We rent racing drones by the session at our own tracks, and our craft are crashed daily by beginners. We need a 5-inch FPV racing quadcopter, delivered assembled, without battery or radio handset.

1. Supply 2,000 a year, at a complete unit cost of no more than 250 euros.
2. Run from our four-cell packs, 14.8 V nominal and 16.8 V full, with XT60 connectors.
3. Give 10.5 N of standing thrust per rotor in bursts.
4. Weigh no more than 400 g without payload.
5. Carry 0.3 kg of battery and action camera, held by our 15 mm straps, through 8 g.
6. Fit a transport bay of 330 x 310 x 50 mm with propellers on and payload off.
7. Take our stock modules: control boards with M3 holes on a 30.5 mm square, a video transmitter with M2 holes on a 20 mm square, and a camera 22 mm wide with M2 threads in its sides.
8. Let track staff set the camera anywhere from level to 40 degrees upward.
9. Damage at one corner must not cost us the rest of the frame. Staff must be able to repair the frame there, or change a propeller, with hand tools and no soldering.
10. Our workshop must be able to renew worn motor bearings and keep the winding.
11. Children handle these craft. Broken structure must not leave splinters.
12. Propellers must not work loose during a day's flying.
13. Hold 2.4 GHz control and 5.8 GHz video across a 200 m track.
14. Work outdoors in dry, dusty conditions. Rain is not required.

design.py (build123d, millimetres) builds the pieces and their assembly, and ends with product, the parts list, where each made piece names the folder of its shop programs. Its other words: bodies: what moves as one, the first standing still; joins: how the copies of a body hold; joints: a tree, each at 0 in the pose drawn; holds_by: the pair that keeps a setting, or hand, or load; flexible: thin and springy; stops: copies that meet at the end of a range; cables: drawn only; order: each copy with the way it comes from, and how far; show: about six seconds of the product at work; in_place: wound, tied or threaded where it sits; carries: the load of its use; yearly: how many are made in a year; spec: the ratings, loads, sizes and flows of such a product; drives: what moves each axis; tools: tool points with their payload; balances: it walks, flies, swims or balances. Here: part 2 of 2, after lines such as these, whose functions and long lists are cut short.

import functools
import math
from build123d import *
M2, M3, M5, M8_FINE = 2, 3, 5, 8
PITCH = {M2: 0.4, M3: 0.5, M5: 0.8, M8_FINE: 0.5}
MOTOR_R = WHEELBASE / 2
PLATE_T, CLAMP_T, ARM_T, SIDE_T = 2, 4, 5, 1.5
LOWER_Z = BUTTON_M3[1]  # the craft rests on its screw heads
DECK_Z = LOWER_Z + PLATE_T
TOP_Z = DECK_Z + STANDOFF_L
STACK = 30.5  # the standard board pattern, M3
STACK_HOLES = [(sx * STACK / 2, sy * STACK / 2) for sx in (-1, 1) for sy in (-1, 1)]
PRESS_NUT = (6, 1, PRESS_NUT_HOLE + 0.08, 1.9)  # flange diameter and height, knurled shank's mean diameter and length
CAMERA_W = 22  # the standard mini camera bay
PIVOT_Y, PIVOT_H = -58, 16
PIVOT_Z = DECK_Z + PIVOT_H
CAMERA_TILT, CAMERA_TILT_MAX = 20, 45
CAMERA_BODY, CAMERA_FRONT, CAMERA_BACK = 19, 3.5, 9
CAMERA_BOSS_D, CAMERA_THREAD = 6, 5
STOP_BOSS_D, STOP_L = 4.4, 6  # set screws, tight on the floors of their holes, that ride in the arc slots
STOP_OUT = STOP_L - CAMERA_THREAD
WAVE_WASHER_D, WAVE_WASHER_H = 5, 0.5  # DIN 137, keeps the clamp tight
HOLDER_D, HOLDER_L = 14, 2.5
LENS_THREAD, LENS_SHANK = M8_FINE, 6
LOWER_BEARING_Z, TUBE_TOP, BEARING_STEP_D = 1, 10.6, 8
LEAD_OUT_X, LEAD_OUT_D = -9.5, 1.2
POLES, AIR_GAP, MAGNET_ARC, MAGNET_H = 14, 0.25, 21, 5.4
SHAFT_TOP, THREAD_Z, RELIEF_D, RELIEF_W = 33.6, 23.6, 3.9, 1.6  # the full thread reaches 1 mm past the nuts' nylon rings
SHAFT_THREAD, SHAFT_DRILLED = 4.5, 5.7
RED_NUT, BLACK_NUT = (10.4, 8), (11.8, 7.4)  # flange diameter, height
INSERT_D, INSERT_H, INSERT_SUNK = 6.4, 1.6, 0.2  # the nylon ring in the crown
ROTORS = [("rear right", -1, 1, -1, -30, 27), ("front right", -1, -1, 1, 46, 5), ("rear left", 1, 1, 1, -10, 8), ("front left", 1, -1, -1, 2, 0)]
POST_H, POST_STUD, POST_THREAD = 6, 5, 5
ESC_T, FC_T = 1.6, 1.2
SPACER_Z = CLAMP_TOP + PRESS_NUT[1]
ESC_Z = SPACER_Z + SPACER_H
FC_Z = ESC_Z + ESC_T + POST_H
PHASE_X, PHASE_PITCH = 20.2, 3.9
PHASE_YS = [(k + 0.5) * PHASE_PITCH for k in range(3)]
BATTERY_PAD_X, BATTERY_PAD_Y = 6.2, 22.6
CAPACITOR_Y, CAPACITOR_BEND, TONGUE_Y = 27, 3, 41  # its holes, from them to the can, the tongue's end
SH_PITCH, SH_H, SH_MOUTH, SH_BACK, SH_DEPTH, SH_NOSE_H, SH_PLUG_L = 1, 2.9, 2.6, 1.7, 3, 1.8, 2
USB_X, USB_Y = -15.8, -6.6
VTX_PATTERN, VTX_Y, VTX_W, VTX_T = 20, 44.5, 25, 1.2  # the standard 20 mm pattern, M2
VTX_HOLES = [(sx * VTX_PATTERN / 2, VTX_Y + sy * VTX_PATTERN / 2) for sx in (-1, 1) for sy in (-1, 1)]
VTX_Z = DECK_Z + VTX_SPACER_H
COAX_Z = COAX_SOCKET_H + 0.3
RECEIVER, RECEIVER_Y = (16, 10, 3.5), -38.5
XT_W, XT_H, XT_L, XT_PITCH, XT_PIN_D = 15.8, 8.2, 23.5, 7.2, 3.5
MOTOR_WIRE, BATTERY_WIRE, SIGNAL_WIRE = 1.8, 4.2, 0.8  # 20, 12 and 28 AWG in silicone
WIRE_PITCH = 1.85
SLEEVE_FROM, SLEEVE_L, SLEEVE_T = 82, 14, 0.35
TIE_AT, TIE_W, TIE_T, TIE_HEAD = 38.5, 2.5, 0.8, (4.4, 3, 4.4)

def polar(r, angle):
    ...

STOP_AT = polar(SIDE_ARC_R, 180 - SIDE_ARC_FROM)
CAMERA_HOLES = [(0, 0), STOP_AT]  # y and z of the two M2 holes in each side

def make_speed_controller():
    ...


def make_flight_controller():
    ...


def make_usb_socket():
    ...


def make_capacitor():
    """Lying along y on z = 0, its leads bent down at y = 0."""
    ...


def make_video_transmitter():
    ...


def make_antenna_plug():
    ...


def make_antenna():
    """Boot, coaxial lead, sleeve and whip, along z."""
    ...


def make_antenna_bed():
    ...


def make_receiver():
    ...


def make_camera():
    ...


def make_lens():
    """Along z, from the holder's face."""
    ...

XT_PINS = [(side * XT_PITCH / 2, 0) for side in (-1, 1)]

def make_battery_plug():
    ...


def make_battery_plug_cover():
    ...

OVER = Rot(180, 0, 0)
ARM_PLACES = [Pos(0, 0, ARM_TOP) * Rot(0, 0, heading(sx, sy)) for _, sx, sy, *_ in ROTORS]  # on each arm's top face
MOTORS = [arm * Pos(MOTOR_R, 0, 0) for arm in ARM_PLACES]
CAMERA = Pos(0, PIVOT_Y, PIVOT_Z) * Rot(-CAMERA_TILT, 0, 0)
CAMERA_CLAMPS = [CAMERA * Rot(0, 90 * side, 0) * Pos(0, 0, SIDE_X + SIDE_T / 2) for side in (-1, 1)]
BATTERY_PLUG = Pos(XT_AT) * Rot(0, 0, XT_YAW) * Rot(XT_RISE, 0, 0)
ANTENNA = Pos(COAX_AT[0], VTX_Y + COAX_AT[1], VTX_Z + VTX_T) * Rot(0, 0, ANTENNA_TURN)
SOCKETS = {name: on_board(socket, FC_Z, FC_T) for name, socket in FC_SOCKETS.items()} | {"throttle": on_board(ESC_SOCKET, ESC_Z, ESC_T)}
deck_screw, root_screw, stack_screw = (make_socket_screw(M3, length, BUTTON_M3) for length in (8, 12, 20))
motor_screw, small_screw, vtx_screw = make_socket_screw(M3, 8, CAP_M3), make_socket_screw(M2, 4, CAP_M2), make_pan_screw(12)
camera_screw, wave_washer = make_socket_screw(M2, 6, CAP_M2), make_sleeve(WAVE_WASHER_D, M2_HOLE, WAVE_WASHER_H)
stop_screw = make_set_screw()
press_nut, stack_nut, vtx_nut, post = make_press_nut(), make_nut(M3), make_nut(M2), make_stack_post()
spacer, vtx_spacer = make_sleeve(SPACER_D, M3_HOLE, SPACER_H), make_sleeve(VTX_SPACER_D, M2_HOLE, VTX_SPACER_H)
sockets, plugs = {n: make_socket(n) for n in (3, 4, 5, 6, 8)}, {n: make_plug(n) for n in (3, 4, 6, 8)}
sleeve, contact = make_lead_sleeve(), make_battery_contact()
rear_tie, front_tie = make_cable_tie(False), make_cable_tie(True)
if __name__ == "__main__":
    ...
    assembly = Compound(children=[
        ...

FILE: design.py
        *[place * Pos(SLEEVE_FROM, 0, 0) * sleeve for place in ARM_PLACES],  # Lead sleeve
        *[place * Pos(TIE_AT, 0, 0) * Rot(0, 0, turn) * rear_tie for place, turn in zip(ARM_PLACES[::2], (0, 180))],  # Rear cable tie
        *[place * Pos(TIE_AT, 0, 0) * front_tie for place in ARM_PLACES[1::2]],  # Front cable tie
        *[Pos(x, y, LOWER_Z) * OVER * stack_screw for x, y in STACK_HOLES],  # Stack screw
        *[Pos(x, y, SPACER_Z) * spacer for x, y in STACK_HOLES],  # Stack spacer
        Pos(0, 0, ESC_Z) * make_speed_controller(),  # Speed controller-1
        Pos(0, CAPACITOR_Y, ESC_Z + ESC_T) * make_capacitor(),  # Capacitor-1
        *[Pos(x, y, ESC_Z + ESC_T) * post for x, y in STACK_HOLES],  # Stack post
        Pos(0, 0, FC_Z) * make_flight_controller(),  # Flight controller-1
        *[Pos(x, y, FC_Z + FC_T) * stack_nut for x, y in STACK_HOLES],  # Stack nut
        Pos(USB_X, USB_Y, FC_Z + FC_T) * Rot(0, 0, -90) * make_usb_socket(),  # USB socket-1
        *[SOCKETS[name] * sockets[8] for name in ("throttle", "esc")],  # Socket 8-way
        SOCKETS["video"] * sockets[6],  # Socket 6-way-1
        *[SOCKETS[name] * sockets[5] for name in ("gps", "led")],  # Socket 5-way
        SOCKETS["receiver"] * sockets[4],  # Socket 4-way-1
        SOCKETS["camera"] * sockets[3],  # Socket 3-way-1
        *[SOCKETS[name] * plugs[8] for name in ("throttle", "esc")],  # Plug 8-way
        SOCKETS["video"] * plugs[6],  # Plug 6-way-1
        SOCKETS["receiver"] * plugs[4],  # Plug 4-way-1
        SOCKETS["camera"] * plugs[3],  # Plug 3-way-1
        *[Pos(x, y, LOWER_Z) * OVER * vtx_screw for x, y in VTX_HOLES],  # Transmitter screw
        *[Pos(x, y, DECK_Z) * vtx_spacer for x, y in VTX_HOLES],  # Transmitter spacer
        Pos(0, VTX_Y, VTX_Z) * make_video_transmitter(),  # Video transmitter-1
        *[Pos(x, y, VTX_Z + VTX_T) * Rot(0, 0, 30) * vtx_nut for x, y in VTX_HOLES],  # Transmitter nut
        ANTENNA * make_antenna_plug(),  # Antenna plug-1
        ANTENNA * Pos(0, 0, COAX_Z) * Rot(-90, 0, 0) * make_antenna(),  # Antenna-1
        ANTENNA * make_antenna_bed(),  # Antenna bed-1
        Pos(0, RECEIVER_Y, DECK_Z) * make_receiver(),  # Receiver-1
        CAMERA * make_camera(),  # Camera-1
        CAMERA * Pos(0, -CAMERA_FRONT - HOLDER_L, 0) * Rot(90, 0, 0) * make_lens(),  # Camera lens-1
        *[CAMERA * Pos(side * (CAMERA_W / 2 + STOP_OUT), *STOP_AT) * Rot(0, 90 * side, 0) * stop_screw for side in (-1, 1)],  # Stop screw
        *[place * wave_washer for place in CAMERA_CLAMPS],  # Camera washer
        *[place * Pos(0, 0, WAVE_WASHER_H) * camera_screw for place in CAMERA_CLAMPS],  # Camera screw
        BATTERY_PLUG * make_battery_plug(),  # Battery plug-1
        BATTERY_PLUG * make_battery_plug_cover(),  # Battery plug cover-1
        *[BATTERY_PLUG * Pos(x, 0, 0) * Rot(-90, 0, 0) * contact for x, _ in XT_PINS],  # Battery contact
    ])


# ---- The product

def copies(piece, first, last=None):
    """Names of the copies first to last, or 1 to first."""
    return [f"{piece}-{k}" for k in (range(first, last + 1) if last else range(1, first + 1))]


def rotor_copies(k):
    """The copies of rotor k (0 to 3), by their job."""
    sense = ROTORS[k][3]
    number = sum(r[3] == sense for r in ROTORS[:k + 1])
    hand, turn = ("RH", "CCW") if sense > 0 else ("LH", "CW")
    names = {piece: f"{piece}-{k + 1}" for piece in ("Motor base", "Stator core", "Stator winding", "Bell", "Flux ring", "Preload ring", "Bearing shim", "Shaft washer", "Shaft screw")}
    return names | {"Shaft": f"Shaft {hand}-{number}", "Propeller": f"Propeller {turn}-{number}", "Nut": f"Propeller nut {hand}-{number}",
                    "Insert": f"Nut insert {hand}-{number}", "outer": copies("Bearing outer ring", 2 * k + 1, 2 * k + 2), "inner": copies("Bearing inner ring", 2 * k + 1, 2 * k + 2),
                    "magnets": copies("Magnet", POLES * k + 1, POLES * (k + 1))}


UNITS = {f"{name} rotor": rotor_copies(k) for k, (name, *_) in enumerate(ROTORS)}
ARMS = ["Arm-1", *copies("Mirrored arm", 2), "Arm-2"]
TIES = [f"{end} cable tie-{k}" for k in (1, 2) for end in ("Rear", "Front")]


def thread(size, start, end, male=False):
    return {"male": male, "d": size, "pitch": PITCH[size], "from": list(start), "to": list(end)}


def at(place, x, y, z):
    return (place * Pos(x, y, z)).position


def lead(d, colour, points, start=None, end=None, last_on="frame"):
    """A silicone wire through points; start and end are its directions there."""
    points = [Vector(p) for p in points]
    ways = [(b - a).normalized() for a, b in zip(points, points[1:])]
    ways = [Vector(start or ways[0]), *(a + b for a, b in zip(ways, ways[1:])), Vector(end or ways[-1])]
    bodies = ["frame"] * (len(points) - 1) + [last_on]
    return {"d": d, "finish": f"{colour} plastic", "through": [[body, list(p), list(w.normalized())] for body, p, w in zip(bodies, points, ways)]}


def motor_leads(place, sx, sy):
    """Three phases from the winding, along the arm, under the tie and over the board's edge to their pads."""
    pad_z, lying, sleeved = ESC_Z + ESC_T + MOTOR_WIRE / 2, MOTOR_WIRE / 2 + 0.05, MOTOR_WIRE / 2 + SLEEVE_T + 0.05
    ways = [[(22.1, 21.9, 10.9), (19.4, 18, 15.7), (19.6, 13.8, 17.9), (PHASE_X, PHASE_YS[2], pad_z)],
            [(24.1, 21.1, 10.6), (22.7, 18.8, 12.6), (22.7, 11.4, 17.7), (PHASE_X, PHASE_YS[1], pad_z)],
            [(25, 18.9, 10.6), (23.7, 14.5, 13.4), (23.1, 7.4, 17.8), (PHASE_X, PHASE_YS[0], pad_z)]]
    leads = []
    for lane, way in zip((1, 0, -1), ways):
        across = lane * sx * sy * WIRE_PITCH
        stations = [(MOTOR_R + LEAD_OUT_X - LEAD_OUT_D / 2, sleeved), (SLEEVE_FROM, sleeved), (SLEEVE_FROM - 12, lying),
                    (TIE_AT + 6, lying), (TIE_AT - 1.5, lying + 0.05), (TIE_AT - 3.5, lying + 0.15)]
        leads.append(lead(MOTOR_WIRE, "black", [at(place, along, across, z) for along, z in stations] + [(sx * x, sy * y, z) for x, y, z in way]))
    return leads


def battery_lead(side, colour):
    pad = (side * BATTERY_PAD_X, BATTERY_PAD_Y, ESC_Z + ESC_T + BATTERY_WIRE / 2)
    return lead(BATTERY_WIRE, colour, [pad, (side * 6.6, 36, 23), (side * 5.4, 54, 26), (side * 3.6 + 0.8, 74, 25.2),
                                       at(BATTERY_PLUG, side * XT_PITCH / 2, -3, 0), at(BATTERY_PLUG, side * XT_PITCH / 2, 3, 0)], start=(0, 1, 0.15))


def wire_ends(socket, pins):
    """Where the wires leave the middle ways of a plug, in the order of x."""
    return sorted((at(SOCKETS[socket], (k - (pins - 1) / 2) * SH_PITCH, -SH_MOUTH - SH_PLUG_L, SH_H / 2) for k in range(pins)), key=lambda p: p.X)


THROTTLE_LEAD = [lead(SIGNAL_WIRE, colour, [a, ((a.X + b.X) / 2, a.Y + a.X - 0.3, (a.Z + b.Z) / 2), b], (0, -1, 0), (0, 1, 0))
                 for colour, a, b in zip((*["white"] * 4, "black", "black", "red", "red"), wire_ends("esc", 8), wire_ends("throttle", 8)[::-1])]
CAMERA_LEAD = [lead(SIGNAL_WIRE, colour, [a, (a.X + 1, -27, 27.5), (a.X + 1, -33, 23), (a.X - 2, -38.5, 16.5), at(CAMERA, k * SH_PITCH, CAMERA_BACK + 2, CAMERA_BODY / 4)],
                    (0, -1, 0), (0, *polar(1, 180 - CAMERA_TILT)), "camera")
               for k, colour, a in zip((-1, 0, 1), ("yellow", "red", "black"), wire_ends("camera", 3))]
RECEIVER_LEAD = [lead(SIGNAL_WIRE, colour, [a, (a.X - 1, -28, 25.5), (a.X - 1.5, -35, 18), (a.X, RECEIVER_Y + 2, DECK_Z + RECEIVER[2])], (0, -1, 0), (0, 0, -1))
                 for colour, a in zip(("red", "black", "white", "green"), wire_ends("receiver", 4))]
VIDEO_LEAD = [lead(SIGNAL_WIRE, colour, [a, (0.8 * a.X - 3.5, 26 + 0.8 * a.X, 26.6), (-10.2, 30 + 1.5 * a.X, 22.5), (a.X - 7, 33 + a.X, 15),
                                         (a.X - 4.5, VTX_Y - VTX_W / 2 + 2.5, VTX_Z + VTX_T)], (0, 1, 0), (0, 0, -1))
              for colour, a in zip(("red", "black", "yellow", "white"), wire_ends("video", 4))]

FROM_ABOVE, FROM_BELOW = {"from": [0, 0, 1], "travel": 40}, {"from": [0, 0, -1], "travel": 40}


def motor_steps(name, unit):
    # Once the magnets' glue has set, the rotor is balanced to G6.3 (0.04 g mm) with epoxy putty, on the magnets' upper ends and in the ring's lip
    rotor = [{"put": [unit["Bell"]]},
             *({"put": put, **FROM_BELOW} for put in ([unit["Shaft"]], [unit["Flux ring"]], unit["magnets"], [unit["Preload ring"]], [unit["Bearing shim"]]))]
    return [{"group": name, "steps": rotor},
            {"group": name.replace("rotor", "motor"), "steps": [
                {"put": [unit["Motor base"]]},
                {"put": [unit["outer"][0], unit["inner"][0]], **FROM_BELOW}, {"put": [unit["outer"][1], unit["inner"][1]], **FROM_ABOVE},
                {"put": [unit["Stator core"], unit["Stator winding"]], **FROM_ABOVE}, {"put": ["@" + name], **FROM_ABOVE},
                {"put": [unit["Shaft washer"]], **FROM_BELOW}, {"put": [unit["Shaft screw"]], **FROM_BELOW}]},
            {"put": ["@" + name.replace("rotor", "motor")], **FROM_ABOVE}]


PLATE = {"material": "aluminium 7075-T6", "finish": "#202124 anodised"}
LOCK_NUT = "flanged nylon-insert lock nut M5, aluminium"
LEFT_LOCK_NUT = "flanged nylon-insert lock nut M5 left-hand, aluminium"
STATOR = "brushless motor stator 2205, 12 slots, wound for 2300 KV, 16.8 V 35 A"
CAMERA_UNIT = "FPV camera module 5 V 0.6 W, 22 mm mount, with 2.1 mm lens"
XT60 = "XT60H battery plug with cover, 60 A, 180 A burst"
DIPOLE = "5.8 GHz sleeve dipole antenna with U.FL plug"
SHAFT = {"material": "stainless steel 420", "finish": "stainless steel",
         "threads": [thread(M5, (0, 0, THREAD_Z), (0, 0, SHAFT_TOP), True), thread(M2, (0, 0, LOWER_BEARING_Z), (0, 0, LOWER_BEARING_Z + SHAFT_THREAD))]}

product = {
    "name": "5-inch FPV racing quadcopter",
    "yearly": 2000,
    "pieces": {
        "Lower plate": {"folder": "lower_plate", **PLATE},
        "Arm": {"folder": "arm", **PLATE},
        "Mirrored arm": {"folder": "mirrored_arm", **PLATE},
        "Clamp plate": {"folder": "clamp_plate", **PLATE},
        "Top plate": {"folder": "top_plate", **PLATE},
        "Side plate": {"folder": "side_plate", **PLATE},
        "Standoff": {"folder": "standoff", "material": "aluminium 6061-T6", "finish": "#e0452f anodised"},
        "Motor base": {"folder": "motor_base", "material": "aluminium 6061-T6", "finish": "#c23a5c anodised"},
        "Bell": {"folder": "bell", "material": "aluminium 6061-T6", "finish": "black anodised"},
        "Flux ring": {"folder": "flux_ring", "material": "mild steel S235", "finish": "#2a2b2e paint"},
        "Shaft RH": {"folder": "shaft_rh", **SHAFT},
        "Shaft LH": {"folder": "shaft_lh", **SHAFT},
        # The propellers are translucent
        "Propeller CCW": {"folder": "propeller_ccw", "material": "PC", "finish": "#ff5a4e plastic"},
        "Propeller CW": {"folder": "propeller_cw", "material": "PC", "finish": "#ff5a4e plastic"},
        "Speed controller": {"folder": "speed_controller", "material": "FR4", "finish": "black plastic"},
        "Flight controller": {"folder": "flight_controller", "material": "FR4", "finish": "black plastic"},
        "Stator core": {"bought": STATOR, "material": "electrical steel", "finish": "dark grey paint", "grams": 5.6},
        "Stator winding": {"bought": STATOR, "material": "copper", "finish": "copper", "grams": 5.2},
        "Magnet": {"bought": "arc magnet N52H 4.4 x 5.4 x 1.8, for a 2205 motor rotor", "material": "neodymium", "finish": "nickel", "grams": 0.32},
        "Bearing outer ring": {"bought": "BEARING 684"},
        "Bearing inner ring": {"bought": "BEARING 684"},
        "Preload ring": {"bought": "ORING 4x1", "material": "silicone", "finish": "green rubber"},  # 50 Shore A
        "Bearing shim": {"bought": "bronze washer 4.1 x 5.6 x 0.3", "material": "phosphor bronze", "finish": "bronze", "grams": 0.03},
        "Shaft washer": {"bought": "bronze washer 2.2 x 5.4 x 0.5", "material": "phosphor bronze", "finish": "bronze", "grams": 0.08},
        "Shaft screw": {"bought": "ISO4762 M2x4"},
        "Propeller nut RH": {"bought": LOCK_NUT, "material": "aluminium 7075", "finish": "#d8342c anodised", "grams": 0.7,
                             "threads": [thread(M5, (0, 0, 0), (0, 0, RED_NUT[1] - INSERT_SUNK - INSERT_H))]},
        "Propeller nut LH": {"bought": LEFT_LOCK_NUT, "material": "aluminium 7075", "finish": "black anodised", "grams": 0.7,
                             "threads": [thread(M5, (0, 0, 0), (0, 0, BLACK_NUT[1] - INSERT_SUNK - INSERT_H))]},
        "Nut insert RH": {"bought": LOCK_NUT, "material": "pa66", "finish": "natural white nylon", "grams": 0.02},
        "Nut insert LH": {"bought": LEFT_LOCK_NUT, "material": "pa66", "finish": "#4a5050 plastic", "grams": 0.02},
        "Deck screw": {"bought": "ISO7380 M3x8", "finish": "#55575a steel"},
        "Root screw": {"bought": "ISO7380 M3x12", "finish": "#55575a steel"},
        "Stack screw": {"bought": "ISO7380 M3x20", "finish": "#55575a steel"},
        "Motor screw": {"bought": "ISO4762 M3x8", "finish": "blackened steel"},
        "Camera screw": {"bought": "ISO4762 M2x6", "finish": "blackened steel"},
        "Stop screw": {"bought": f"ISO4026 M2x{STOP_L}", "finish": "blackened steel"},
        "Camera washer": {"bought": "DIN137 M2", "finish": "blackened steel"},
        "Transmitter screw": {"bought": "ISO7045 M2x12", "finish": "blackened steel"},
        "Press nut": {"bought": "press nut M3 with knurled shank, hardened, hole 4.2", "material": "steel C45", "finish": "zinc steel", "grams": 0.3,
                      "threads": [thread(M3, (0, 0, PRESS_NUT[1]), (0, 0, -PRESS_NUT[3]))]},
        "Stack nut": {"bought": "ISO4032 M3"},
        "Transmitter nut": {"bought": "ISO4032 M2"},
        "Stack spacer": {"bought": "round spacer M3 x 2, bore 3.2, outside 6, nylon", "material": "pa66", "finish": "natural white nylon", "grams": 0.05},
        "Stack post": {"bought": "male-female hexagon standoff M3 x 6 + 5, 5.5 across flats, nylon", "material": "pa66", "finish": "natural white nylon", "grams": 0.18,
                       "threads": [thread(M3, (0, 0, 0), (0, 0, POST_THREAD)), thread(M3, (0, 0, POST_H), (0, 0, POST_H + POST_STUD), True)]},
        "Transmitter spacer": {"bought": "round spacer M2 x 5, bore 2.2, outside 4, nylon", "material": "pa66", "finish": "black plastic", "grams": 0.07},
        "Lead sleeve": {"bought": "heat-shrink sleeve 5 x 14", "material": "polyolefin", "finish": "black rubber", "grams": 0.1, "flexible": True},
        **{f"{end} cable tie": {"bought": "cable tie 2.5 x 100, nylon, 80 N", "material": "pa66", "finish": "natural white nylon", "grams": 0.2, "flexible": True}
           for end in ("Rear", "Front")},
        "Capacitor": {"bought": "electrolytic capacitor 470 uF 35 V, low ESR, 8 x 20", "material": "aluminium", "finish": "black plastic", "grams": 1.6},
        "USB socket": {"bought": "USB micro-B board socket", "material": "stainless steel", "finish": "stainless steel", "grams": 0.25},
        **{f"Socket {n}-way": {"bought": f"JST SH board socket, {n} ways, 1 A", "material": "pa66", "finish": "#efe9c4 plastic", "grams": 0.03 * n} for n in (3, 4, 5, 6, 8)},
        **{f"Plug {n}-way": {"bought": f"JST SH plug, {n} ways, 1 A", "material": "pbt", "finish": "white plastic", "grams": 0.02 * n} for n in (3, 4, 6, 8)},
        "Video transmitter": {"bought": "5.8 GHz video transmitter module 9 V 2.5 W, 20 mm mount", "material": "FR4", "finish": "#3a3b3d plastic", "grams": 4.5},
        "Antenna plug": {"bought": DIPOLE, "material": "brass", "finish": "gold", "grams": 0.1},
        "Antenna": {"bought": DIPOLE, "material": "copper", "finish": "#3a3b3d plastic", "grams": 0.9},
        "Antenna bed": {"bought": "neutral-cure silicone adhesive, black", "material": "silicone", "finish": "black rubber", "grams": 0.05},
        "Receiver": {"bought": "2.4 GHz radio receiver module 5 V 0.3 W, with ceramic antenna", "material": "FR4", "finish": "black plastic", "grams": 1},
        "Camera": {"bought": CAMERA_UNIT, "material": "ABS", "finish": "black plastic", "grams": 5.5,
                   "threads": [thread(M2, (side * CAMERA_W / 2, y, z), (side * (CAMERA_W / 2 - CAMERA_THREAD), y, z)) for side in (-1, 1) for y, z in CAMERA_HOLES]
                   + [thread(LENS_THREAD, (0, -CAMERA_FRONT - HOLDER_L, 0), (0, LENS_SHANK + 1 - CAMERA_FRONT - HOLDER_L, 0))]},
        "Camera lens": {"bought": CAMERA_UNIT, "material": "brass", "finish": "#26282c plastic", "grams": 2.5,
                        "threads": [thread(LENS_THREAD, (0, 0, 0), (0, 0, -LENS_SHANK), True)]},
        "Battery plug": {"bought": XT60, "material": "pa66", "finish": "#fbe23a plastic", "grams": 1.6},
        "Battery plug cover": {"bought": XT60, "material": "pa66", "finish": "#6b6e72 plastic", "grams": 0.9},
        "Battery contact": {"bought": XT60, "material": "brass", "finish": "gold", "grams": 1.2},
    },
    "bodies": {
        "frame": ["Lower plate-1"],
        **{name: [*(u[p] for p in ("Bell", "Flux ring", "Shaft", "Preload ring", "Bearing shim", "Shaft washer", "Shaft screw", "Propeller", "Nut", "Insert")),
                  *u["inner"], *u["magnets"]] for name, u in UNITS.items()},
        "camera": ["Camera-1", "Camera lens-1", *copies("Stop screw", 2), *copies("Camera washer", 2), *copies("Camera screw", 2)],
    },
    # The steel screws of frame and motors take thread locker, and the bearings' outer rings retaining compound
    "joins": [
        *[[nut, "Clamp plate-1", "press"] for nut in copies("Press nut", 8)],
        *[join for u in UNITS.values() for join in (
            *([ring, u["Motor base"], "press"] for ring in u["outer"]), [u["Stator core"], u["Motor base"], "glue"],
            [u["Insert"], u["Nut"], "crimp"], [u["Shaft"], u["Bell"], "press"], [u["Flux ring"], u["Bell"], "glue"], *([m, u["Flux ring"], "glue"] for m in u["magnets"]))],
        *[[tie, arm, "tie"] for tie, arm in zip(TIES, ARMS)],
        *[[part, "Speed controller-1", "solder"] for part in ("Capacitor-1", "Socket 8-way-1")],  # the capacitor's can is also bedded in silicone
        *[[part, "Flight controller-1", "solder"] for part in ("USB socket-1", "Socket 8-way-2", "Socket 6-way-1", *copies("Socket 5-way", 2), "Socket 4-way-1", "Socket 3-way-1")],
        *[[plug, plug.replace("Plug", "Socket"), "press"] for plug in (*copies("Plug 8-way", 2), "Plug 6-way-1", "Plug 4-way-1", "Plug 3-way-1")],
        ["Antenna plug-1", "Video transmitter-1", "press"],  # a U.FL plug snaps into a groove
        *[["Antenna bed-1", part, "glue"] for part in ("Video transmitter-1", "Antenna plug-1", "Antenna-1")],
        ["Receiver-1", "Lower plate-1", "glue"],  # double-sided foam tape
    ],
    "joints": [
        *[{"name": name, "type": "hinge", "on": "frame", "moves": name, "at": list(motor.position), "axis": [0, 0, rotor[3]]} for name, motor, rotor in zip(UNITS, MOTORS, ROTORS)],
        {"name": "camera tilt", "type": "hinge", "on": "frame", "moves": "camera", "at": [0, PIVOT_Y, PIVOT_Z], "axis": [-1, 0, 0],
         "range": [-CAMERA_TILT, CAMERA_TILT_MAX - CAMERA_TILT], "holds_by": ["Camera-1", "Side plate-1"]},  # clamped by the two pivot screws
    ],
    # Such cameras are often fitted with the pivot screws alone, and then only their lead ends the tilt
    "stops": [{"joint": "camera tilt", "at": tilt - CAMERA_TILT, "between": ["Stop screw-1", "Side plate-1"]} for tilt in (0, CAMERA_TILT_MAX)],
    # 2300 rpm a volt is 4.15 mN m an ampere: 17 A steady, 35 A at the peak. That turns the propeller at 23,700 rpm for 10.5 N standing; 27,000 rpm in fast flight.
    "drives": [{"joint": name, "by": [u["Stator core"], u["magnets"][0]], "rated": 0.07, "peak": 0.145, "speed": 27000 * 6} for name, u in UNITS.items()],
    "tools": [{"on": "Top plate-1", "at": [0, 0, TOP_Z + PLATE_T], "payload_kg": 0.3}],  # battery and action camera
    "balances": True,
    "carries": [{"on": ["Top plate-1"], "newtons": 24}],  # that payload at 8 g
    # Battery rail: a 4S pack on the XT60, 14.8 V (16.8 V full), 8 A in a hover and 140 A in a burst, by two 12 AWG leads to the speed controller.
    #   Its four bridges feed one motor each, 35 A in a burst, by three 20 AWG leads; their 1.9 milliohm transistors lose 4.4 W in all at 17 A and 19 W at 35 A.
    #   Its own 10 V rail, 15 mA, feeds the gate drivers, and its 3.3 V rail their controllers, which cut the power back when they run hot. Back-EMF stands for an encoder.
    # The 8-way lead takes 14.8 V, 0.5 A to the flight controller, and four throttle signals back. The gyro sits on that board, on its 3.3 V rail, 0.2 A.
    # 5 V rail, 0.5 A: camera (3-way lead) and two spare 5-way sockets of one pin-out. It and USB each feed the 4.7 V rail through a diode, 0.3 A: receiver (4-way lead) and the 3.3 V regulator.
    # 9 V rail, 0.3 A: video transmitter (four wires in a 6-way plug, which fits no other socket).
    # There is no fuse and no stop button: the radio's arming switch and the failsafe cut the bridges, and pulling the XT60 isolates. The pack is sold apart.
    "cables": [*[wire for place, (_, sx, sy, *_) in zip(ARM_PLACES, ROTORS) for wire in motor_leads(place, sx, sy)],
               battery_lead(-1, "red"), battery_lead(1, "black"), *THROTTLE_LEAD, *CAMERA_LEAD, *RECEIVER_LEAD, *VIDEO_LEAD],
    "order": [
        {"put": ["Lower plate-1"]},
        *[{"put": [arm], **FROM_ABOVE} for arm in ARMS],
        {"group": "clamp", "steps": [{"put": ["Clamp plate-1"]}, {"put": copies("Press nut", 8), **FROM_ABOVE}]},
        {"put": ["@clamp"], **FROM_ABOVE},
        {"put": copies("Root screw", 4), **FROM_BELOW},
        {"put": copies("Stack screw", 4), **FROM_BELOW},
        {"put": copies("Stack spacer", 4), **FROM_ABOVE},
        {"put": copies("Transmitter screw", 4), **FROM_BELOW},
        *[{"put": put, **FROM_ABOVE} for put in (copies("Transmitter spacer", 4), ["Video transmitter-1"], copies("Transmitter nut", 4), ["Antenna plug-1", "Antenna-1"], ["Receiver-1"])],
        {"put": ["Antenna bed-1"], "in_place": "poured"},
        {"group": "speed controller", "steps": [{"put": ["Speed controller-1"]}, {"put": ["Socket 8-way-1", "Capacitor-1"], **FROM_ABOVE}]},
        {"put": ["@speed controller"], **FROM_ABOVE},
        {"put": copies("Stack post", 4), **FROM_ABOVE},
        *[step for name, unit in UNITS.items() for step in motor_steps(name, unit)],
        {"put": copies("Lead sleeve", 4), **FROM_ABOVE},  # they come with the motors, shrunk on their leads
        {"put": copies("Motor screw", 16), **FROM_BELOW},
        {"put": TIES, "in_place": "tied"},
        {"put": ["Battery plug-1", "Battery plug cover-1", *copies("Battery contact", 2)], **FROM_ABOVE},
        {"group": "flight controller", "steps": [
            {"put": ["Flight controller-1"]}, {"put": ["Socket 8-way-2"], **FROM_BELOW},
            {"put": ["USB socket-1", "Socket 6-way-1", *copies("Socket 5-way", 2), "Socket 4-way-1", "Socket 3-way-1"], **FROM_ABOVE}]},
        {"put": ["@flight controller"], **FROM_ABOVE},
        {"put": copies("Stack nut", 4), **FROM_ABOVE},
        {"put": [*copies("Plug 8-way", 2), "Plug 4-way-1", "Plug 3-way-1"], "from": [0, -1, 0], "travel": 15},
        {"put": ["Plug 6-way-1"], "path": [[0, 6, 0], [0, 0, 20]]},
        {"put": copies("Standoff", 8), **FROM_ABOVE},
        {"put": copies("Deck screw", 8), **FROM_BELOW},
        {"group": "camera cage", "steps": [{"put": ["Camera-1", "Camera lens-1"]}, *[
            {"put": [f"{piece}-{k}"], "from": [side, 0, 0], "travel": 15} for k, side in ((1, -1), (2, 1)) for piece in ("Stop screw", "Side plate", "Camera washer", "Camera screw")]]},
        {"put": ["@camera cage"], **FROM_ABOVE},
        {"put": ["Top plate-1"], **FROM_ABOVE},
        {"put": copies("Deck screw", 9, 16), **FROM_ABOVE},
        {"put": [u["Propeller"] for u in UNITS.values()], **FROM_ABOVE},
        *[{"put": [u["Nut"], u["Insert"]], **FROM_ABOVE} for u in UNITS.values()],
    ],
    "show": [
        {"move": {"camera tilt": -CAMERA_TILT}, "seconds": 0.7},
        {"move": {"camera tilt": CAMERA_TILT_MAX - CAMERA_TILT}, "seconds": 1},
        {"move": {name: 360 for name in UNITS}, "seconds": 1.3},
        {"move": {name: 3600 for name in UNITS}, "seconds": 3, "steady": True},
    ],
    "spec": {
        "grams": 380,
        "volts": 14.8,
        "mates": [["Lower plate-1", f"holes {STACK}"]],
        "loads": [{"on": u["Motor base"], "newtons": 10.5, "way": [0, 0, 1]} for u in UNITS.values()],  # full thrust
    },
}
